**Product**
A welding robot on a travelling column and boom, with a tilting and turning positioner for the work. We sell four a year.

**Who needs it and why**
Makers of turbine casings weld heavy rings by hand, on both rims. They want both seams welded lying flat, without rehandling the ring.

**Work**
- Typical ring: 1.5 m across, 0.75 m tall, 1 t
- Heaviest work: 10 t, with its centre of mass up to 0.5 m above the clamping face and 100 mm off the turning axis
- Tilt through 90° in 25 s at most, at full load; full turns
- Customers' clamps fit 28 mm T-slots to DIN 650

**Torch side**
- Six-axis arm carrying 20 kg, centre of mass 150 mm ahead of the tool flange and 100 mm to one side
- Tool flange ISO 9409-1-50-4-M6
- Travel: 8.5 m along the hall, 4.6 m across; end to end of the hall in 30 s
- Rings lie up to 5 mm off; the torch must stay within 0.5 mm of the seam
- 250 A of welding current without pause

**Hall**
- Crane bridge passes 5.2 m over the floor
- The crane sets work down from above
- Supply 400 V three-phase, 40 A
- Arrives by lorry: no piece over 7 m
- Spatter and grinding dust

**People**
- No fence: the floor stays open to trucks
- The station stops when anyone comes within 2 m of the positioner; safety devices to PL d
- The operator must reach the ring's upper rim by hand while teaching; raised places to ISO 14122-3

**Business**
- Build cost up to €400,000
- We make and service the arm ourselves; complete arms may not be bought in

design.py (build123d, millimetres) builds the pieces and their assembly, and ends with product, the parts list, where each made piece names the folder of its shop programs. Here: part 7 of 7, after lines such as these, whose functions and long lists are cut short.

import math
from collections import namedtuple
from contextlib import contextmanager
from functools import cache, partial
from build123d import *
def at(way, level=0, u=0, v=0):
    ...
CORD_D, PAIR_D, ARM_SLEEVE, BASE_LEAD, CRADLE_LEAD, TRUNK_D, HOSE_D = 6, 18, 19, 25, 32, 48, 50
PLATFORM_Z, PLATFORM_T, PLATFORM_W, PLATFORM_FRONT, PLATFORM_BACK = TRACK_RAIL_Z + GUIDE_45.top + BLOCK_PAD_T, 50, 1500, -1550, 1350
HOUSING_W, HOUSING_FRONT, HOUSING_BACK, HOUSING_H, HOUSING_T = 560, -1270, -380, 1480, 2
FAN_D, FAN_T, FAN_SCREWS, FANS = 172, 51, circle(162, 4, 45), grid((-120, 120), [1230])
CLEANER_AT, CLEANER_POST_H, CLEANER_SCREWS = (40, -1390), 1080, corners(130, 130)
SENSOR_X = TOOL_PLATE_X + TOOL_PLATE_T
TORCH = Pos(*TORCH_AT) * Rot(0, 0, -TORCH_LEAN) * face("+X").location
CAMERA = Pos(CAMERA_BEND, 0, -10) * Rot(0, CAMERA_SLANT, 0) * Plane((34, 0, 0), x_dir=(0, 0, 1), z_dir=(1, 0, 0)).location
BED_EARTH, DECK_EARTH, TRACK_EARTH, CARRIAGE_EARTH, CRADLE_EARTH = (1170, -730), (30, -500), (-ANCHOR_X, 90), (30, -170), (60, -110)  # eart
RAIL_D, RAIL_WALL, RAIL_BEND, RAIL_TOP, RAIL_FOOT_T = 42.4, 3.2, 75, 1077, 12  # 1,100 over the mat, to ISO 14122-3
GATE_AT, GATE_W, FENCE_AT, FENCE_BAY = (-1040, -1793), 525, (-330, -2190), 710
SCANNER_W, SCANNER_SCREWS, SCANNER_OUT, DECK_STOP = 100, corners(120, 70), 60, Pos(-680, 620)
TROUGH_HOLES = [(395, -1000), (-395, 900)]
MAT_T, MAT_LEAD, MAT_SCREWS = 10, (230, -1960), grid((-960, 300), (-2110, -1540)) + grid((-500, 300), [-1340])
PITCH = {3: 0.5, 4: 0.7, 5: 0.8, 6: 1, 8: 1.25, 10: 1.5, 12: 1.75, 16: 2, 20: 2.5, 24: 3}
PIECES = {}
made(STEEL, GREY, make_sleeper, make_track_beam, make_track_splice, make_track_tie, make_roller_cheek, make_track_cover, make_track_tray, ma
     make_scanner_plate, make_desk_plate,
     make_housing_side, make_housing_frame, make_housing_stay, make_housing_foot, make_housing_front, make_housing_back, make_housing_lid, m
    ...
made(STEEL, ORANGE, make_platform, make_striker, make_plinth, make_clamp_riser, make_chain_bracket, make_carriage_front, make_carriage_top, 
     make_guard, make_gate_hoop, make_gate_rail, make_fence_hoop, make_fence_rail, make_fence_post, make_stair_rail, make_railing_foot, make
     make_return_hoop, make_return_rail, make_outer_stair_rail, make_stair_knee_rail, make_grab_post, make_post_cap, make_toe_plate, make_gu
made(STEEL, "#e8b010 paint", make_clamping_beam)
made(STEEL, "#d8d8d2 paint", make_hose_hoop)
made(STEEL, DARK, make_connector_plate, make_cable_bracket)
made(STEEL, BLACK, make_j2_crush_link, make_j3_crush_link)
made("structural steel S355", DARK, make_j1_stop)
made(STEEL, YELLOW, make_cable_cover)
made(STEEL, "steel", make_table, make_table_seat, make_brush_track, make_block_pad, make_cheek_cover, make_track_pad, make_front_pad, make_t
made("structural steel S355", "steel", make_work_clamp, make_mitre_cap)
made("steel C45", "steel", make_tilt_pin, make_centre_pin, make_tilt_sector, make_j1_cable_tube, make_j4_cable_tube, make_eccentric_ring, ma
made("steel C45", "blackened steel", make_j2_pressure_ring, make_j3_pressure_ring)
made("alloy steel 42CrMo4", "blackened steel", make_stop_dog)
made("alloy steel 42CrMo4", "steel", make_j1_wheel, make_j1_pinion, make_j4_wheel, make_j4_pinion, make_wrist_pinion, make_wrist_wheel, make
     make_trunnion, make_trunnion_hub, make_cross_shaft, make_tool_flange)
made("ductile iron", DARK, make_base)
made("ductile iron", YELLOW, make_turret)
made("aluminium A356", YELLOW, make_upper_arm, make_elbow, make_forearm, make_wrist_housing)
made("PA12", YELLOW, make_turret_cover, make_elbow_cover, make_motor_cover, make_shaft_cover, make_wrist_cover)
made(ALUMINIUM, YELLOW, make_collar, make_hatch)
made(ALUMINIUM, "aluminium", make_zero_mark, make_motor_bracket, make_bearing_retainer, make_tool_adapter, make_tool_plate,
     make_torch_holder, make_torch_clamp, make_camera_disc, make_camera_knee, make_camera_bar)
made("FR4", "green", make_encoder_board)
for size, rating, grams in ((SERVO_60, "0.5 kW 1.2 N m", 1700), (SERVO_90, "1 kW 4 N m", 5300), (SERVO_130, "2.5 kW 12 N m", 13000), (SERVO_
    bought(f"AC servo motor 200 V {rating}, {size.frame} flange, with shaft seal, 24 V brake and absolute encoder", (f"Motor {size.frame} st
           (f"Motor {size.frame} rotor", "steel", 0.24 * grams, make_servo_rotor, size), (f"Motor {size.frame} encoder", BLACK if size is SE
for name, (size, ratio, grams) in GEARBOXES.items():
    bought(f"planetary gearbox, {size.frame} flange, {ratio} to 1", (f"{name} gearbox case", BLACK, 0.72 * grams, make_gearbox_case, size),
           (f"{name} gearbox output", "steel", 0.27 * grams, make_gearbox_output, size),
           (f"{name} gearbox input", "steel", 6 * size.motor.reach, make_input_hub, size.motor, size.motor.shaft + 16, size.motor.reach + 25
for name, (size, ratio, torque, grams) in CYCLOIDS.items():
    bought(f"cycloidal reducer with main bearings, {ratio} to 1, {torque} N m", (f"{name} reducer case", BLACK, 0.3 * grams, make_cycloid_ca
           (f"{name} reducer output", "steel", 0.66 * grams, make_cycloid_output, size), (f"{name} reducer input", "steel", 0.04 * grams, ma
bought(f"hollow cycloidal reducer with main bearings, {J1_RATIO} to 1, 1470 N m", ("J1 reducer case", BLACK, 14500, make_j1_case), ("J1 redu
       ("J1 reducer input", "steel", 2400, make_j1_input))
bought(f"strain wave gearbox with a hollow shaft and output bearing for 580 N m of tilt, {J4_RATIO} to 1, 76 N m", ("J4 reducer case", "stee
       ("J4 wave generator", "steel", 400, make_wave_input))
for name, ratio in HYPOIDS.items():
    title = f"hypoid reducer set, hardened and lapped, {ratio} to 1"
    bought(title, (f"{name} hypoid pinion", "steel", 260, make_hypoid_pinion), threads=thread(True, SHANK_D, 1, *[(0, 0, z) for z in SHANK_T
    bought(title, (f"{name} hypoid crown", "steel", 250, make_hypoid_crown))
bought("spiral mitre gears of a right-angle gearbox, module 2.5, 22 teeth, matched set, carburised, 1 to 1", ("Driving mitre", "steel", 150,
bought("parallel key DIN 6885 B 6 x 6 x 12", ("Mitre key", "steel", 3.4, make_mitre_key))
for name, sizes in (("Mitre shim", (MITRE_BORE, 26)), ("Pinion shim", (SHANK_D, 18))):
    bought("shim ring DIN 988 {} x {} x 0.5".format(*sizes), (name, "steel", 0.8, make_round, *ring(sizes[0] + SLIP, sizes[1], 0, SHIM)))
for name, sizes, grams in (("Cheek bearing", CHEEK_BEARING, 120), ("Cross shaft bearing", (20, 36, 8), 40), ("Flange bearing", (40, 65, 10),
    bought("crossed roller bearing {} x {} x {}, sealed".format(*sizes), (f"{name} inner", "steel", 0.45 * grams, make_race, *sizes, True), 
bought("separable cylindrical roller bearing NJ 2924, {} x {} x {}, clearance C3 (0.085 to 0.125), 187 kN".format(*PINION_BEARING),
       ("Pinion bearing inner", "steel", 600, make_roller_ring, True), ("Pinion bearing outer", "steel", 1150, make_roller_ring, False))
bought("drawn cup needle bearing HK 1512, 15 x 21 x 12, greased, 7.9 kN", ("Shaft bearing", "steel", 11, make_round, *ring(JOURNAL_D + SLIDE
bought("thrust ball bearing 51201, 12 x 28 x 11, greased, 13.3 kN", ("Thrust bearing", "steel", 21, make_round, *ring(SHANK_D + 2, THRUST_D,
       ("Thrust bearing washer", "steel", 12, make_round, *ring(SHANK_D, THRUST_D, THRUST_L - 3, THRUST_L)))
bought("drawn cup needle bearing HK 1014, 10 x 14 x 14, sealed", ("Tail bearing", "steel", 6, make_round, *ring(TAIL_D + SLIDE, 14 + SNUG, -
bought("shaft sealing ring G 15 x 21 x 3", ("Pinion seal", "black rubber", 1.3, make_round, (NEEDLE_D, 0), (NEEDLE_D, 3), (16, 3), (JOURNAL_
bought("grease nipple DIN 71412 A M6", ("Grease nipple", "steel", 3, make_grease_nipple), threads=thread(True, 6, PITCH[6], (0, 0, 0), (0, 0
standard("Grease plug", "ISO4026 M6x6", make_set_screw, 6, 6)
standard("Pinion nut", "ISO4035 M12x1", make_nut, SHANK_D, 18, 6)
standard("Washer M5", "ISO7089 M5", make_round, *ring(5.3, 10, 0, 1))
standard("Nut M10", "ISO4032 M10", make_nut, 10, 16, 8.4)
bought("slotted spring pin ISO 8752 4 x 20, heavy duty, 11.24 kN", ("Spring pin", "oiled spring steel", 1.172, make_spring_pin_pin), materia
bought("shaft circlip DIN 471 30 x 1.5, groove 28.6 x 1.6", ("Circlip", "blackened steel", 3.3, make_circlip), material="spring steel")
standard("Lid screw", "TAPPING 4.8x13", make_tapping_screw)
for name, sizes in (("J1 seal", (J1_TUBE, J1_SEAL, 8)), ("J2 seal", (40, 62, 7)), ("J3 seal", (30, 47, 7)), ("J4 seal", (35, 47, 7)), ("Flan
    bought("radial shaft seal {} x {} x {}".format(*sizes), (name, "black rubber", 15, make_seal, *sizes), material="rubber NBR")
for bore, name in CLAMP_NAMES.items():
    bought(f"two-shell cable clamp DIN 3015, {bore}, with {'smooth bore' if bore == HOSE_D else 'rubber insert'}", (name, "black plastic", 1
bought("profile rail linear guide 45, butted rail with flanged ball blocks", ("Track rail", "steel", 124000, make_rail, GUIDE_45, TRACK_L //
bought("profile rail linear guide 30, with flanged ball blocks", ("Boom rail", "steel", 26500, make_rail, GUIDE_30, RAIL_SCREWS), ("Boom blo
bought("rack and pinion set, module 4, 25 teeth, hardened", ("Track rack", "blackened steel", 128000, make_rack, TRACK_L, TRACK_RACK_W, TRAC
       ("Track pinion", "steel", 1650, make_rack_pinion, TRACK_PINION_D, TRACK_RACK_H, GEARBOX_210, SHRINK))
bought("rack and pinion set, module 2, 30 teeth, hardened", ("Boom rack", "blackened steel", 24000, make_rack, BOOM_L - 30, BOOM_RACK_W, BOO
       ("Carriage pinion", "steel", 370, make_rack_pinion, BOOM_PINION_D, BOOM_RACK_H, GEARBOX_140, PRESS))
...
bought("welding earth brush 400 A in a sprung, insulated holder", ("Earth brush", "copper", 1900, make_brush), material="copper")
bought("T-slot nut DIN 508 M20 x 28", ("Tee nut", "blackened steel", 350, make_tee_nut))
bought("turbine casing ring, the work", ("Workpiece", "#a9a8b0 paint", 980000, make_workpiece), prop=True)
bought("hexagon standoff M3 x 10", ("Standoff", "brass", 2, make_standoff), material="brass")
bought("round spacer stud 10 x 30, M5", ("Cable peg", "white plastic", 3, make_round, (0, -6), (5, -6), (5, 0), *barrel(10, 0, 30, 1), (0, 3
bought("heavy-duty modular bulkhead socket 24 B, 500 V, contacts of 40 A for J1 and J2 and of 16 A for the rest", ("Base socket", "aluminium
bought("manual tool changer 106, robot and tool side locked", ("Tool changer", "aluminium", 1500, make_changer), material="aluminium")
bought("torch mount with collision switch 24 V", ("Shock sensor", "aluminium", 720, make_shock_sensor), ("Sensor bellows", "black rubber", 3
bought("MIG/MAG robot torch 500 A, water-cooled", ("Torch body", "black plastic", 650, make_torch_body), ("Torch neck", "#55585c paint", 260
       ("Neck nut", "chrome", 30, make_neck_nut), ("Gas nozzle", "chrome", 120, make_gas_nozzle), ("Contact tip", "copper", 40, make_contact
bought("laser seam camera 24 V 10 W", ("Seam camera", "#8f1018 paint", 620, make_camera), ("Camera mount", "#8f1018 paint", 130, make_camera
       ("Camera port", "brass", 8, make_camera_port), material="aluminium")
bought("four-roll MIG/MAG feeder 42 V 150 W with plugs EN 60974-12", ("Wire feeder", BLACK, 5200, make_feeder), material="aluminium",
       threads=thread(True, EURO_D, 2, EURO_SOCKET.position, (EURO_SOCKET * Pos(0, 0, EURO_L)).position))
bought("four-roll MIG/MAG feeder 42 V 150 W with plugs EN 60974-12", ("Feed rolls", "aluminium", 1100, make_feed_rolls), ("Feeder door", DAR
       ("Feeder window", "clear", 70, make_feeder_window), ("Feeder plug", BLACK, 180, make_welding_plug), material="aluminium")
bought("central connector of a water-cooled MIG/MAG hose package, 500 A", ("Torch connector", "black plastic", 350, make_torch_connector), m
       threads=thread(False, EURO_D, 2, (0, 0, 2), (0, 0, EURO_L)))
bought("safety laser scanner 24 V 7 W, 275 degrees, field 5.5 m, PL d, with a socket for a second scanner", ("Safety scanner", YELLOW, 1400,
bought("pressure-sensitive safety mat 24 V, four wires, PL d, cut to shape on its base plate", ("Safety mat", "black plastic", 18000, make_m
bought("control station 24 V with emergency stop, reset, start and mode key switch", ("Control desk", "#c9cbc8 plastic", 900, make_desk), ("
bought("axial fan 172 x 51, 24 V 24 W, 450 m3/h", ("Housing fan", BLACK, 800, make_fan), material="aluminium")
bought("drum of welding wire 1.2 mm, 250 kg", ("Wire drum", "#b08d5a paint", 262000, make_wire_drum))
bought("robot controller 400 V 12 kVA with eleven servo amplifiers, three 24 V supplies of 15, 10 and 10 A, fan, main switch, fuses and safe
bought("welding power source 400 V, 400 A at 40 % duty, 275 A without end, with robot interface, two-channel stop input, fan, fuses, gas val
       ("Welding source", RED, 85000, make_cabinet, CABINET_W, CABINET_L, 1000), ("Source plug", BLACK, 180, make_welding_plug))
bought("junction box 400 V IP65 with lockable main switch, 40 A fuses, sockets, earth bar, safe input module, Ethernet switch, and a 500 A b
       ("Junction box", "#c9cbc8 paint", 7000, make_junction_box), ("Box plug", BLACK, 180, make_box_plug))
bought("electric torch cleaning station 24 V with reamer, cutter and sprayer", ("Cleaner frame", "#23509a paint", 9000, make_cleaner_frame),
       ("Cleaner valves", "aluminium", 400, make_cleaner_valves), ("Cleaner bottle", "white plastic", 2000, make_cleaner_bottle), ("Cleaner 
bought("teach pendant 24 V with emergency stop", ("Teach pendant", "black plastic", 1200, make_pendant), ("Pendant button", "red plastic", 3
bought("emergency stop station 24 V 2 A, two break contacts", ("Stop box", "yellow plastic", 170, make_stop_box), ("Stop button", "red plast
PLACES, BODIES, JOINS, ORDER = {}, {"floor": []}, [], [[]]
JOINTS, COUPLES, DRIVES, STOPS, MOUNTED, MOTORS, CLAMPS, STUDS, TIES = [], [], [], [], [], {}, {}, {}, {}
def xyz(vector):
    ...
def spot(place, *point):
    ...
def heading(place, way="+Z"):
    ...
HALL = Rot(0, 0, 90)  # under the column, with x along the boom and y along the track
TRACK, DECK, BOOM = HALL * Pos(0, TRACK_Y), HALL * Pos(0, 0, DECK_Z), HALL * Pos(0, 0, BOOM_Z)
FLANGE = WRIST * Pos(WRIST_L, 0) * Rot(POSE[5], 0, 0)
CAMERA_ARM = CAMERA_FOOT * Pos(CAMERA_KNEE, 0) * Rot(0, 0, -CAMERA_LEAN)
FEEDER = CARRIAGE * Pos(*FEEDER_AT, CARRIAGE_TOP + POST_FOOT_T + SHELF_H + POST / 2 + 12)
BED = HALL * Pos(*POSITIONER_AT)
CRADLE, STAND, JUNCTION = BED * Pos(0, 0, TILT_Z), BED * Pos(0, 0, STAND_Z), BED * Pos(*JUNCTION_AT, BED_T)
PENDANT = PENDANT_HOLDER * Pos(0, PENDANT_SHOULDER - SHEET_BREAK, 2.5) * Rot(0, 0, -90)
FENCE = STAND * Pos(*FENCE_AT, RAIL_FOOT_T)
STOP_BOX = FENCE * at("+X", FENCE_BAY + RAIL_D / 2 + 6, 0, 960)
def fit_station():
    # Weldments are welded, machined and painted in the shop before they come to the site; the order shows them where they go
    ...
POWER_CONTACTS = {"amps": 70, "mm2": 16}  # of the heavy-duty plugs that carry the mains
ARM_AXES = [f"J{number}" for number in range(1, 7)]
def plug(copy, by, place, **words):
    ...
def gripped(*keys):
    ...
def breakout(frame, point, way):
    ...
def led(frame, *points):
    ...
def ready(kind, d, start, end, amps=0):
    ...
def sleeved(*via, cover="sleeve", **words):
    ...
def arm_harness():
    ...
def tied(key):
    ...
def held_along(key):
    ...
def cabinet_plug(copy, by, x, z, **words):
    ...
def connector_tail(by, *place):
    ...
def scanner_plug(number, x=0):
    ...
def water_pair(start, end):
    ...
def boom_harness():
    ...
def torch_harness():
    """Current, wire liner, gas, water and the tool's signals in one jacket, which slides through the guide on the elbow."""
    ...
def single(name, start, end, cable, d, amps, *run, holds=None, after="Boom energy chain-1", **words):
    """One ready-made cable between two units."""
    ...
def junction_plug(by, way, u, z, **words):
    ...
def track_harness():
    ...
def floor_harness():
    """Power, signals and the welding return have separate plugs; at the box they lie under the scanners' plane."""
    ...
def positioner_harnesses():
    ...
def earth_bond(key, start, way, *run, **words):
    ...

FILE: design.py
def guard_harnesses():
    """Each scanner under the platform hangs on the one at the nearest corner."""
    cord, pair, stop = ("control cable", CORD_D, 0.3), ("control cable", CORD_D, 0.6), DECK * DECK_STOP
    front, back = [led(DECK, (*hole, 0), (*hole, -PLATFORM_T)) for hole in TROUGH_HOLES]
    return [single("Stair scanner", junction_plug("M12 8", "-Y", 70, 70), scanner_plug(1), *cord, 332, spot(BED, 1195, -790, 48)),
            single("Bed scanner", junction_plug("M12 8", "+X", 140, 220), scanner_plug(2), *cord, 0, *led(BED, (1335, -240, 220), (1335, -170, 44), (1335, 600, 44), (1150, 760, 44)), "bed 1", 800, "bed 2", 800, "bed 3", 0,
                   dressed=True, holds=gripped("bed 1", "bed 2", "bed 3")),
            single("Front scanner", cabinet_plug("Controller-1", "M12 8", 218, 25), scanner_plug(3, 20), *pair, 0, *led(DECK, (218, -328, 18), (665, -328, 13)), *held_along("front"), 0, spot(DECK, 620, -1370, 20),
                   dressed=True, holds=gripped(*held_along("front")[::2])),
            single("Front trough scanner", scanner_plug(3, -20), scanner_plug(5), *cord, 965, *led(DECK, (570, -1400, 10), (420, -1150, 25)), *front, after="Safety scanner-6"),
            single("Platform stop", cabinet_plug("Controller-1", "M12 8", 215, 80), plug("Stop box-2", "M12 8", stop * at("-Y", -36, 0, 30), keyed="male and female"), *pair,
                   1530, *led(DECK, (230, -370, 45), (400, -350, 30), (520, -100, 7), (540, 350, 7)), *held_along("back"), 250, holds=gripped(*held_along("back")[::2])),
            single("Back scanner", plug("Stop box-2", "M12 8", stop * at("+Y", 36, 0, 30), keyed="male and female"), scanner_plug(4, 20), *pair, 745, *led(DECK, (-640, 1000, 7), (-600, 1160, 10))),
            single("Back trough scanner", scanner_plug(4, -20), scanner_plug(6), *cord, 875, *led(DECK, (-570, 1200, 10), (-440, 1040, 25)), *back, after="Safety scanner-6")]


def stop_harness():
    rail = {key: {"tie": "Fence hoop-1", **breakout(FENCE, (FENCE_BAY + RAIL_D / 2 + 3.5, 0, z), "+Z")} for key, z in (("rail", 330), ("top", 610))}
    return {
        "name": "Stop", "after": "Boom energy chain-1",
        "ends": {"box": junction_plug("M12 8", "+X", -120, 200), "button": plug("Stop box-1", "M12 4", STOP_BOX * at("-Y", -36, 0, 30)), "mat": plug("Safety mat-1", "lead", STAND * at("-Z", 0, *MAT_LEAD))},
        "holds": {**tied("leg"), **rail},
        "runs": [{"via": ["box", 0, *led(BED, (1380, -520, 200), (1390, -700, 5), (1390, -1120, 5), (220, -1200, 5), (220, -2100, 5), (298, -2100, 60)), *held_along("leg")], "dressed": True},
                 {"via": ["leg 3", 0, *led(BED, (298, -2100, 1000), (260, -2220, 1000), (340, -2290, 1160), (370, -2285, 1310), (425, -2225, 1400), (408, -2190, 1460)), "rail", 282, "top", 0, "button"], "dressed": True},
                 ["leg 3", 300, "mat"]],
        "cables": [ready("control cable", 5, "box", "button", 0.5), ready("control cable", 4, "box", "mat", 0.1)]}


def fan_harness():
    fans = {f"fan {k}": plug(f"Housing fan-{k}", "lead", DECK * at("-Y", HOUSING_BACK - FAN_T, x, z - FAN_D / 2 + 5)) for k, (x, z) in enumerate(FANS, 1)}
    return {"name": "Fan", "after": "Boom energy chain-1", "ends": {"controller": cabinet_plug("Controller-1", "Mini-Fit 2x2", 60, 1140), **fans}, "runs": [["controller", 315, "fan 1"], ["controller", 245, "fan 2"]],
            "cables": [ready("2x0.5 cable", 5, "controller", fan, 1) for fan in fans]}


def harnesses():
    torch, cleaner = FLANGE * TORCH, DECK * Pos(*CLEANER_AT, CLEANER_POST_H + 24)
    return [arm_harness(), boom_harness(), torch_harness(), track_harness(), floor_harness(), *positioner_harnesses(),
            earth_bond("bed", junction_plug("lead", "-Y", 20, 30), "+Y", 170), earth_bond("platform", cabinet_plug("Controller-1", "lead", DECK_EARTH[0], 30), "-Y", 170),
            earth_bond("track", junction_plug("lead", "+X", -80, 8), "-X", 0, spot(JUNCTION, 220, -80, 8), *led(HALL, (-1600, -1980, 6), (-1400, -1990, 6), (-1200, -2350, 6)), dressed=True),
            single("Supply", {"by": "open", "at": spot(JUNCTION, 440, 130, -30), "out": xyz(heading(JUNCTION, "-X"))}, junction_plug("heavy-duty", "+X", 130, 35, **POWER_CONTACTS), "mains cable 600 V", 21, 40, 290),
            {"name": "Torch water", "after": "Boom energy chain-1", "cables": water_pair("a", "b"),
             "ends": {"a": plug("Wire feeder-1", "fitting", FEEDER * at("+Y", 140, -45, 35)), "b": connector_tail("lead", "-Y", -25, 0, 45)},
             "runs": [sleeved("a", 1100, *led(FEEDER, (-70, 230, -10), (-110, 160, -160), (-80, 0, -270), (-20, -170, -190), (0, -205, -30)), "b")]},
            single("Camera", plug("Torch body-1", "lead", torch * at("+Y", 25, 0, 70)), plug("Seam camera-1", "M8", CAMERA_ARM * CAMERA * at("-Z", -14, 80)), "screened sensor cable", 5, 0.5,
                   275, *led(FLANGE, (300, 130, 120), (270, 150, 190))),
            single("Collision switch", plug("Torch body-1", "lead", torch * at("-X", -21, 0, -55)), plug("Shock sensor-1", "M8", FLANGE * at("+Y", 34, SENSOR_X + 28)), "sensor cable", 4, 0.1, 90),
            single("Cleaner", cabinet_plug("Controller-1", "M12 8", 190, 45), plug("Cleaner frame-1", "M12 8", cleaner * at("+X", 25, 45, 60)), "control cable", 6, 2,
                   0, *led(DECK, (200, -345, 7), (345, -345, 7)), *held_along("deck"), 0, *led(DECK, (345, -1390, 7), (125, -1390, 25)), *held_along("post"),
                   275, *led(DECK, (145, -1365, 1070), (165, -1345, 1145)), dressed=True, holds={**gripped(*held_along("deck")[::2]), **tied("post")}),
            single("Source mains", cabinet_plug("Controller-1", "M40", 100, 560), cabinet_plug("Welding source-1", "M40", -100, 560), "mains cable 600 V", 14, 22, 290),
            single("Fieldbus", cabinet_plug("Controller-1", "M17", 80, 720), cabinet_plug("Welding source-1", "M17", -80, 720), "screened fieldbus and stop circuit cable", 8, 0.5, 230),
            stop_harness(), *guard_harnesses(), fan_harness(),
            single("Pendant", junction_plug("M17", "+X", -120, 260), plug("Teach pendant-1", "M17", PENDANT * at("+X", 175, 0, 30)), "screened flex pendant cable with data pairs", 8, 1,
                   3100, *led(BED, (1420, -750, 280), (1150, -1130, 320), (800, -1240, 270), (540, -1305, 480), (480, -1320, 1330)))]

# ---------------------------------------------------------------- the product

@cache
def shape(name):
    return PIECES[name][0]()


def copies(name):
    return [place * shape(name) for place in PLACES[name]]


def entry(name):
    """A piece's line in the list, with its tapped holes."""
    tapped = [{"male": False, "d": cut.d, "pitch": PITCH[cut.d], "from": spot(place), "to": spot(place, 0, 0, -cut.depth)} for cut in getattr(shape(name), "cuts", []) if cut.kind == "tap" for place in cut.places]
    return {**PIECES[name][1], **({"threads": tapped} if tapped else {})}


def arm_at(*angles):
    return dict(zip(ARM_AXES, angles))


SHOW = [{"move": {"track": -200, "carriage": -150, **arm_at(-5, -7, 23.5, -8, 31, -50)}, "seconds": 0.7},
        {"move": {"J1": 2.6}, "seconds": 0.3},
        {"move": {"turn": 360}, "seconds": 1.5, "steady": True},
        {"move": {"J1": -12}, "seconds": 0.3},
        {"move": {"track": 410, "carriage": 600, **arm_at(-15, 32.5, 9.5, 31, 45, -52)}, "seconds": 0.7},
        {"move": {"tilt": -90}, "seconds": 0.8},
        {"move": {"carriage": -300, "J1": 15}, "seconds": 0.5},
        {"move": {"J1": 25.6}, "seconds": 0.3},
        {"move": {"turn": 0}, "seconds": 1.5, "steady": True}]


if __name__ == "__main__":
    fit_station()
    assembly = Compound(children=[
        *copies("Positioner bed"),  # Positioner bed
        *copies("Earth stud"),  # Earth stud
        *copies("Junction box"),  # Junction box
        *copies("Box plug"),  # Box plug
        *copies("Screw M8x20"),  # Screw M8x20
        *copies("Safety scanner"),  # Safety scanner
        *copies("Cable clamp"),  # Cable clamp
        *copies("Screw M6x35"),  # Screw M6x35
        *copies("Cord clamp"),  # Cord clamp
        *copies("Screw M6x30"),  # Screw M6x30
        *copies("Pedestal"),  # Pedestal
        *copies("Pedestal cap"),  # Pedestal cap
        *copies("Chock"),  # Chock
        *copies("Tilt lug"),  # Tilt lug
        *copies("Pinion hood"),  # Pinion hood
        *copies("Hood end"),  # Hood end
        *copies("Pedestal rib"),  # Pedestal rib
        *copies("Lead clamp"),  # Lead clamp
        *copies("Screw M6x45"),  # Screw M6x45
        *copies("Cradle plate"),  # Cradle plate
        *copies("Cradle web"),  # Cradle web
        *copies("Cradle cheek"),  # Cradle cheek
        *copies("Tilt stop"),  # Tilt stop
        *copies("Cheek cover"),  # Cheek cover
        *copies("Screw M8x16"),  # Screw M8x16
        *copies("Tilt pin"),  # Tilt pin
        *copies("Screw M20x65"),  # Screw M20x65
        *copies("Dowel 20x60"),  # Dowel 20x60
        *copies("Tilt sector"),  # Tilt sector
        *copies("Screw M20x100"),  # Screw M20x100
        *copies("Plummer block"),  # Plummer block
        *copies("Plummer bearing"),  # Plummer bearing
        *copies("Grease nipple"),  # Grease nipple
        *copies("Screw M20x80"),  # Screw M20x80
        *copies("Tilt gearbox case"),  # Tilt gearbox case
        *copies("Tilt gearbox output"),  # Tilt gearbox output
        *copies("Tilt gearbox input"),  # Tilt gearbox input
        *copies("Tilt pinion"),  # Tilt pinion
        *copies("Pinion bearing inner"),  # Pinion bearing inner
        *copies("Screw M20x70"),  # Screw M20x70
        *copies("Motor 174 stator"),  # Motor 174 stator
        *copies("Motor 174 rotor"),  # Motor 174 rotor
        *copies("Motor 174 encoder"),  # Motor 174 encoder
        *copies("Screw M12x40"),  # Screw M12x40
        *copies("Hood cap"),  # Hood cap
        *copies("Pinion bearing outer"),  # Pinion bearing outer
        *copies("Screw M8x25"),  # Screw M8x25
        *copies("Earth brush"),  # Earth brush
        *copies("Table"),  # Table
        *copies("Table seat"),  # Table seat
        *copies("Brush track"),  # Brush track
        *copies("Centre pin"),  # Centre pin
        *copies("Dowel 10x16"),  # Dowel 10x16
        *copies("Slewing ring inner"),  # Slewing ring inner
        *copies("Slewing ring outer"),  # Slewing ring outer
        *copies("Screw M16x90"),  # Screw M16x90
        *copies("Clamping beam"),  # Clamping beam
        *copies("Screw M16x70"),  # Screw M16x70
        *copies("Eccentric ring"),  # Eccentric ring
        *copies("Dowel 8x60"),  # Dowel 8x60
        *copies("Turn gearbox case"),  # Turn gearbox case
        *copies("Turn gearbox output"),  # Turn gearbox output
        *copies("Turn gearbox input"),  # Turn gearbox input
        *copies("Turn pinion"),  # Turn pinion
        *copies("Screw M20x50"),  # Screw M20x50
        *copies("Stand foot"),  # Stand foot
        *copies("Stand leg"),  # Stand leg
        *copies("Stand beam"),  # Stand beam
        *copies("Tie bridge"),  # Tie bridge
        *copies("Stringer"),  # Stringer
        *copies("Tread"),  # Tread
        *copies("Stand deck"),  # Stand deck
        *copies("Guard"),  # Guard
        *copies("Guard rim"),  # Guard rim
        *copies("Toe plate"),  # Toe plate
        *copies("Gate hoop"),  # Gate hoop
        *copies("Gate rail"),  # Gate rail
        *copies("Railing foot"),  # Railing foot
        *copies("Return hoop"),  # Return hoop
        *copies("Return rail"),  # Return rail
        *copies("Fence hoop"),  # Fence hoop
        *copies("Fence post"),  # Fence post
        *copies("Fence rail"),  # Fence rail
        *copies("Stop plate"),  # Stop plate
        *copies("Outer stair rail"),  # Outer stair rail
        *copies("Post cap"),  # Post cap
        *copies("Stair rail"),  # Stair rail
        *copies("Grab post"),  # Grab post
        *copies("Stair knee rail"),  # Stair knee rail
        *copies("Pendant holder"),  # Pendant holder
        *copies("Stop box"),  # Stop box
        *copies("Stop button"),  # Stop button
        *copies("Screw M4x12"),  # Screw M4x12
        *copies("Safety mat"),  # Safety mat
        *copies("Washer M5"),  # Washer M5
        *copies("Screw M5x12"),  # Screw M5x12
        *copies("Sleeper"),  # Sleeper
        *copies("Track beam"),  # Track beam
        *copies("Track tie"),  # Track tie
        *copies("Track pad"),  # Track pad
        *copies("Track tray"),  # Track tray
        *copies("Track stop"),  # Track stop
        *copies("Track splice"),  # Track splice
        *copies("Screw M12x25"),  # Screw M12x25
        *copies("Track cover"),  # Track cover
        *copies("Clamp pad"),  # Clamp pad
        *copies("Roller cheek"),  # Roller cheek
        *copies("Chain roller"),  # Chain roller
        *copies("Screw M10x150"),  # Screw M10x150
        *copies("Nut M10"),  # Nut M10
        *copies("Trunk clamp"),  # Trunk clamp
        *copies("Screw M6x70"),  # Screw M6x70
        *copies("Floor duct"),  # Floor duct
        *copies("Track rail"),  # Track rail
        *copies("Track rack"),  # Track rack
        *copies("Screw M10x45"),  # Screw M10x45
        *copies("Track buffer"),  # Track buffer
        *copies("Track block"),  # Track block
        *copies("Platform"),  # Platform
        *copies("Block pad"),  # Block pad
        *copies("Striker"),  # Striker
        *copies("Plinth"),  # Plinth
        *copies("Scanner plate"),  # Scanner plate
        *copies("Clamp riser"),  # Clamp riser
        *copies("Screw M12x75"),  # Screw M12x75
        *copies("Chain end link"),  # Chain end link
        *copies("Screw M6x12"),  # Screw M6x12
        *copies("Track gearbox case"),  # Track gearbox case
        *copies("Track gearbox output"),  # Track gearbox output
        *copies("Track gearbox input"),  # Track gearbox input
        *copies("Track pinion"),  # Track pinion
        *copies("Screw M20x45"),  # Screw M20x45
        *copies("Wire drum"),  # Wire drum
        *copies("Desk plate"),  # Desk plate
        *copies("Control desk"),  # Control desk
        *copies("Desk button"),  # Desk button
        *copies("Column foot"),  # Column foot
        *copies("Column shell"),  # Column shell
        *copies("Column diaphragm"),  # Column diaphragm
        *copies("Column rib"),  # Column rib
        *copies("Column head"),  # Column head
        *copies("Dowel 20x40"),  # Dowel 20x40
        *copies("Housing frame"),  # Housing frame
        *copies("Housing stay"),  # Housing stay
        *copies("Housing foot"),  # Housing foot
        *copies("Housing back"),  # Housing back
        *copies("Housing fan"),  # Housing fan
        *copies("Screw M4x10"),  # Screw M4x10
        *copies("Cleaner foot"),  # Cleaner foot
        *copies("Cleaner post"),  # Cleaner post
        *copies("Cleaner cap"),  # Cleaner cap
        *copies("Cleaner frame"),  # Cleaner frame
        *copies("Cleaner head"),  # Cleaner head
        *copies("Cleaner valves"),  # Cleaner valves
        *copies("Cleaner bottle"),  # Cleaner bottle
        *copies("Cleaner button"),  # Cleaner button
        *copies("Controller"),  # Controller
        *copies("Welding source"),  # Welding source
        *copies("Source plug"),  # Source plug
        *copies("Boom saddle"),  # Boom saddle
        *copies("Boom front tube"),  # Boom front tube
        *copies("Boom rear tube"),  # Boom rear tube
        *copies("Boom tray"),  # Boom tray
        *copies("Boom stop"),  # Boom stop
        *copies("Boom end"),  # Boom end
        *copies("Front pad"),  # Front pad
        *copies("Top pad"),  # Top pad
        *copies("Boom rail"),  # Boom rail
        *copies("Boom rack"),  # Boom rack
        *copies("Boom buffer"),  # Boom buffer
        *copies("Boom block"),  # Boom block
        *copies("Carriage top"),  # Carriage top
        *copies("Carriage front"),  # Carriage front
        *copies("Arm pad"),  # Arm pad
        *copies("Carriage gusset"),  # Carriage gusset
        *copies("Screw M10x55"),  # Screw M10x55
        *copies("Screw M10x40"),  # Screw M10x40
        *copies("Carriage gearbox case"),  # Carriage gearbox case
        *copies("Carriage gearbox output"),  # Carriage gearbox output
        *copies("Carriage gearbox input"),  # Carriage gearbox input
        *copies("Carriage pinion"),  # Carriage pinion
        *copies("Screw M10x30"),  # Screw M10x30
        *copies("Motor 130 stator"),  # Motor 130 stator
        *copies("Motor 130 rotor"),  # Motor 130 rotor
        *copies("Motor 130 encoder"),  # Motor 130 encoder
        *copies("Chain bracket"),  # Chain bracket
        *copies("Screw M8x35"),  # Screw M8x35
        *copies("Post foot"),  # Post foot
        *copies("Crank post"),  # Crank post
        *copies("Crank arm"),  # Crank arm
        *copies("Tube cap"),  # Tube cap
        *copies("Crank gusset"),  # Crank gusset
        *copies("Post tab"),  # Post tab
        *copies("Jib"),  # Jib
        *copies("Jib gusset"),  # Jib gusset
        *copies("Jib plate"),  # Jib plate
        *copies("Jib stub"),  # Jib stub
        *copies("Hoop gusset"),  # Hoop gusset
        *copies("Hose hoop"),  # Hose hoop
        *copies("Feeder post"),  # Feeder post
        *copies("Shelf arm"),  # Shelf arm
        *copies("Feeder shelf"),  # Feeder shelf
        *copies("Spool hanger"),  # Spool hanger
        *copies("Screw M10x35"),  # Screw M10x35
        *copies("Wire feeder"),  # Wire feeder
        *copies("Feed rolls"),  # Feed rolls
        *copies("Feeder door"),  # Feeder door
        *copies("Feeder window"),  # Feeder window
        *copies("Feeder plug"),  # Feeder plug
        *copies("Torch connector"),  # Torch connector
        *copies("Spare spool"),  # Spare spool
        *copies("Base"),  # Base
        *copies("J1 reducer case"),  # J1 reducer case
        *copies("J1 reducer output"),  # J1 reducer output
        *copies("J1 reducer input"),  # J1 reducer input
        *copies("Screw M12x45"),  # Screw M12x45
        *copies("J1 wheel"),  # J1 wheel
        *copies("Screw M5x16"),  # Screw M5x16
        *copies("J1 seal"),  # J1 seal
        *copies("Dowel 12x24"),  # Dowel 12x24
        *copies("J1 stop"),  # J1 stop
        *copies("Screw M16x60"),  # Screw M16x60
        *copies("Turret"),  # Turret
        *copies("Stop dog"),  # Stop dog
        *copies("J2 crush link"),  # J2 crush link
        *copies("Screw M8x30"),  # Screw M8x30
        *copies("Grease plug"),  # Grease plug
        *copies("Screw M12x50"),  # Screw M12x50
        *copies("J1 cable tube"),  # J1 cable tube
        *copies("Sleeve clamp"),  # Sleeve clamp
        *copies("Screw M6x40"),  # Screw M6x40
        *copies("J1 pinion"),  # J1 pinion
        *copies("Set screw M6x8"),  # Set screw M6x8
        *copies("J2 seal"),  # J2 seal
        *copies("J2 reducer case"),  # J2 reducer case
        *copies("J2 reducer output"),  # J2 reducer output
        *copies("J2 reducer input"),  # J2 reducer input
        *copies("Upper arm"),  # Upper arm
        *copies("J2 pressure ring"),  # J2 pressure ring
        *copies("Elbow"),  # Elbow
        *copies("J3 crush link"),  # J3 crush link
        *copies("J3 seal"),  # J3 seal
        *copies("J3 reducer case"),  # J3 reducer case
        *copies("J3 reducer output"),  # J3 reducer output
        *copies("J3 reducer input"),  # J3 reducer input
        *copies("Motor 90 stator"),  # Motor 90 stator
        *copies("Motor 90 rotor"),  # Motor 90 rotor
        *copies("Motor 90 encoder"),  # Motor 90 encoder
        *copies("Screw M6x20"),  # Screw M6x20
        *copies("J4 seal"),  # J4 seal
        *copies("J4 reducer case"),  # J4 reducer case
        *copies("J4 reducer output"),  # J4 reducer output
        *copies("J4 wave generator"),  # J4 wave generator
        *copies("J4 wheel"),  # J4 wheel
        *copies("Screw M5x20"),  # Screw M5x20
        *copies("Motor 60 stator"),  # Motor 60 stator
        *copies("Motor 60 rotor"),  # Motor 60 rotor
        *copies("Motor 60 encoder"),  # Motor 60 encoder
        *copies("J4 pinion"),  # J4 pinion
        *copies("Set screw M4x5"),  # Set screw M4x5
        *copies("J3 pressure ring"),  # J3 pressure ring
        *copies("Screw M10x50"),  # Screw M10x50
        *copies("Hose guide"),  # Hose guide
        *copies("Collar"),  # Collar
        *copies("J4 cable tube"),  # J4 cable tube
        *copies("Dowel 8x20"),  # Dowel 8x20
        *copies("Diamond pin 8x20"),  # Diamond pin 8x20
        *copies("Forearm"),  # Forearm
        *copies("Neck grommet"),  # Neck grommet
        *copies("Motor bracket"),  # Motor bracket
        *copies("Wrist pinion"),  # Wrist pinion
        *copies("Screw M4x16"),  # Screw M4x16
        *copies("Dowel 5x16"),  # Dowel 5x16
        *copies("Diamond pin 5x16"),  # Diamond pin 5x16
        *copies("Shaft block"),  # Shaft block
        *copies("Shaft bearing"),  # Shaft bearing
        *copies("Pinion seal"),  # Pinion seal
        *copies("J5 hypoid pinion"),  # J5 hypoid pinion
        *copies("Pinion shim"),  # Pinion shim
        *copies("Thrust collar"),  # Thrust collar
        *copies("Thrust bearing"),  # Thrust bearing
        *copies("Thrust bearing washer"),  # Thrust bearing washer
        *copies("Thrust block"),  # Thrust block
        *copies("Pinion nut"),  # Pinion nut
        *copies("Tail block"),  # Tail block
        *copies("Tail bearing"),  # Tail bearing
        *copies("Wrist wheel"),  # Wrist wheel
        *copies("Spring pin"),  # Spring pin
        *copies("J6 hypoid pinion"),  # J6 hypoid pinion
        *copies("Wrist housing"),  # Wrist housing
        *copies("Diamond pin 6x12"),  # Diamond pin 6x12
        *copies("Trunnion hub"),  # Trunnion hub
        *copies("Cross shaft bearing inner"),  # Cross shaft bearing inner
        *copies("Cross shaft bearing outer"),  # Cross shaft bearing outer
        *copies("Trunnion"),  # Trunnion
        *copies("Cheek ring"),  # Cheek ring
        *copies("Cheek bearing inner"),  # Cheek bearing inner
        *copies("Cheek bearing outer"),  # Cheek bearing outer
        *copies("Circlip"),  # Circlip
        *copies("Screw M3x8"),  # Screw M3x8
        *copies("Cross shaft"),  # Cross shaft
        *copies("Mitre shim"),  # Mitre shim
        *copies("Mitre key"),  # Mitre key
        *copies("Driving mitre"),  # Driving mitre
        *copies("Mitre cap"),  # Mitre cap
        *copies("Screw M6x60"),  # Screw M6x60
        *copies("Crown shim"),  # Crown shim
        *copies("J5 hypoid crown"),  # J5 hypoid crown
        *copies("J6 hypoid crown"),  # J6 hypoid crown
        *copies("Tool flange"),  # Tool flange
        *copies("Bearing retainer"),  # Bearing retainer
        *copies("Flange seal"),  # Flange seal
        *copies("Flange bearing inner"),  # Flange bearing inner
        *copies("Flange bearing outer"),  # Flange bearing outer
        *copies("Spindle spacer"),  # Spindle spacer
        *copies("Driven mitre"),  # Driven mitre
        *copies("Screw M3x12"),  # Screw M3x12
        *copies("Connector plate"),  # Connector plate
        *copies("Cable bracket"),  # Cable bracket
        *copies("Base clamp"),  # Base clamp
        *copies("Base socket"),  # Base socket
        *copies("Standoff"),  # Standoff
        *copies("Encoder board"),  # Encoder board
        *copies("Screw M3x6"),  # Screw M3x6
        *copies("Cable cover"),  # Cable cover
        *copies("Turret cover"),  # Turret cover
        *copies("Zero mark"),  # Zero mark
        *copies("Elbow cover"),  # Elbow cover
        *copies("Motor cover"),  # Motor cover
        *copies("Screw M4x20"),  # Screw M4x20
        *copies("Shaft cover"),  # Shaft cover
        *copies("Wrist cover"),  # Wrist cover
        *copies("Hatch"),  # Hatch
        *copies("Dowel 6x12"),  # Dowel 6x12
        *copies("Tool adapter"),  # Tool adapter
        *copies("Screw M6x16"),  # Screw M6x16
        *copies("Tool changer"),  # Tool changer
        *copies("Tool plate"),  # Tool plate
        *copies("Dowel 6x32"),  # Dowel 6x32
        *copies("Diamond pin 6x15"),  # Diamond pin 6x15
        *copies("Shock sensor"),  # Shock sensor
        *copies("Sensor bellows"),  # Sensor bellows
        *copies("Dowel 4x10"),  # Dowel 4x10
        *copies("Diamond pin 4x10"),  # Diamond pin 4x10
        *copies("Torch holder"),  # Torch holder
        *copies("Screw M6x25"),  # Screw M6x25
        *copies("Torch clamp"),  # Torch clamp
        *copies("Torch body"),  # Torch body
        *copies("Torch neck"),  # Torch neck
        *copies("Neck nut"),  # Neck nut
        *copies("Gas nozzle"),  # Gas nozzle
        *copies("Contact tip"),  # Contact tip
        *copies("Camera disc"),  # Camera disc
        *copies("Camera knee"),  # Camera knee
        *copies("Camera bar"),  # Camera bar
        *copies("Camera mount"),  # Camera mount
        *copies("Seam camera"),  # Seam camera
        *copies("Camera shield"),  # Camera shield
        *copies("Camera port"),  # Camera port
        *copies("Cable peg"),  # Cable peg
        *copies("Track energy chain"),  # Track energy chain
        *copies("Boom energy chain"),  # Boom energy chain
        *copies("Housing side"),  # Housing side
        *copies("Housing front"),  # Housing front
        *copies("Screw M6x10"),  # Screw M6x10
        *copies("Housing lid"),  # Housing lid
        *copies("Lid screw"),  # Lid screw
        *copies("Workpiece"),  # Workpiece
        *copies("Tee nut"),  # Tee nut
        *copies("Work clamp"),  # Work clamp
        *copies("Screw M20x150"),  # Screw M20x150
        *copies("Teach pendant"),  # Teach pendant
        *copies("Pendant button"),  # Pendant button
    ])
    product = {
        "name": "Robot welding station on a column and boom",
        "yearly": 4,
        "pieces": {name: entry(name) for name in PLACES},
        "bodies": BODIES,
        "joins": JOINS,
        "joints": JOINTS,
        "stops": STOPS,
        "couples": COUPLES,
        "drives": DRIVES,
        "tools": [{"on": "Tool flange-1", "at": spot(FLANGE), "payload_kg": 20}],
        "harnesses": harnesses(),
        "order": ORDER[0],
        "stands": False,
        "mounted": MOUNTED,  # levelled on grout and held by floor anchors, which aren't drawn
        "show": SHOW,
        "carries": [{"on": [f"Clamping beam-{k}" for k in range(1, 5)], "newtons": 98100}],
        "spec": {"grams": 19500000, "volts": 400, "watts": 25000},  # the mass is an estimate: track 5.5 t, platform, column and boom 5.2 t, positioner 7.5 t, work 1 t; the arm has 250 kg
    }
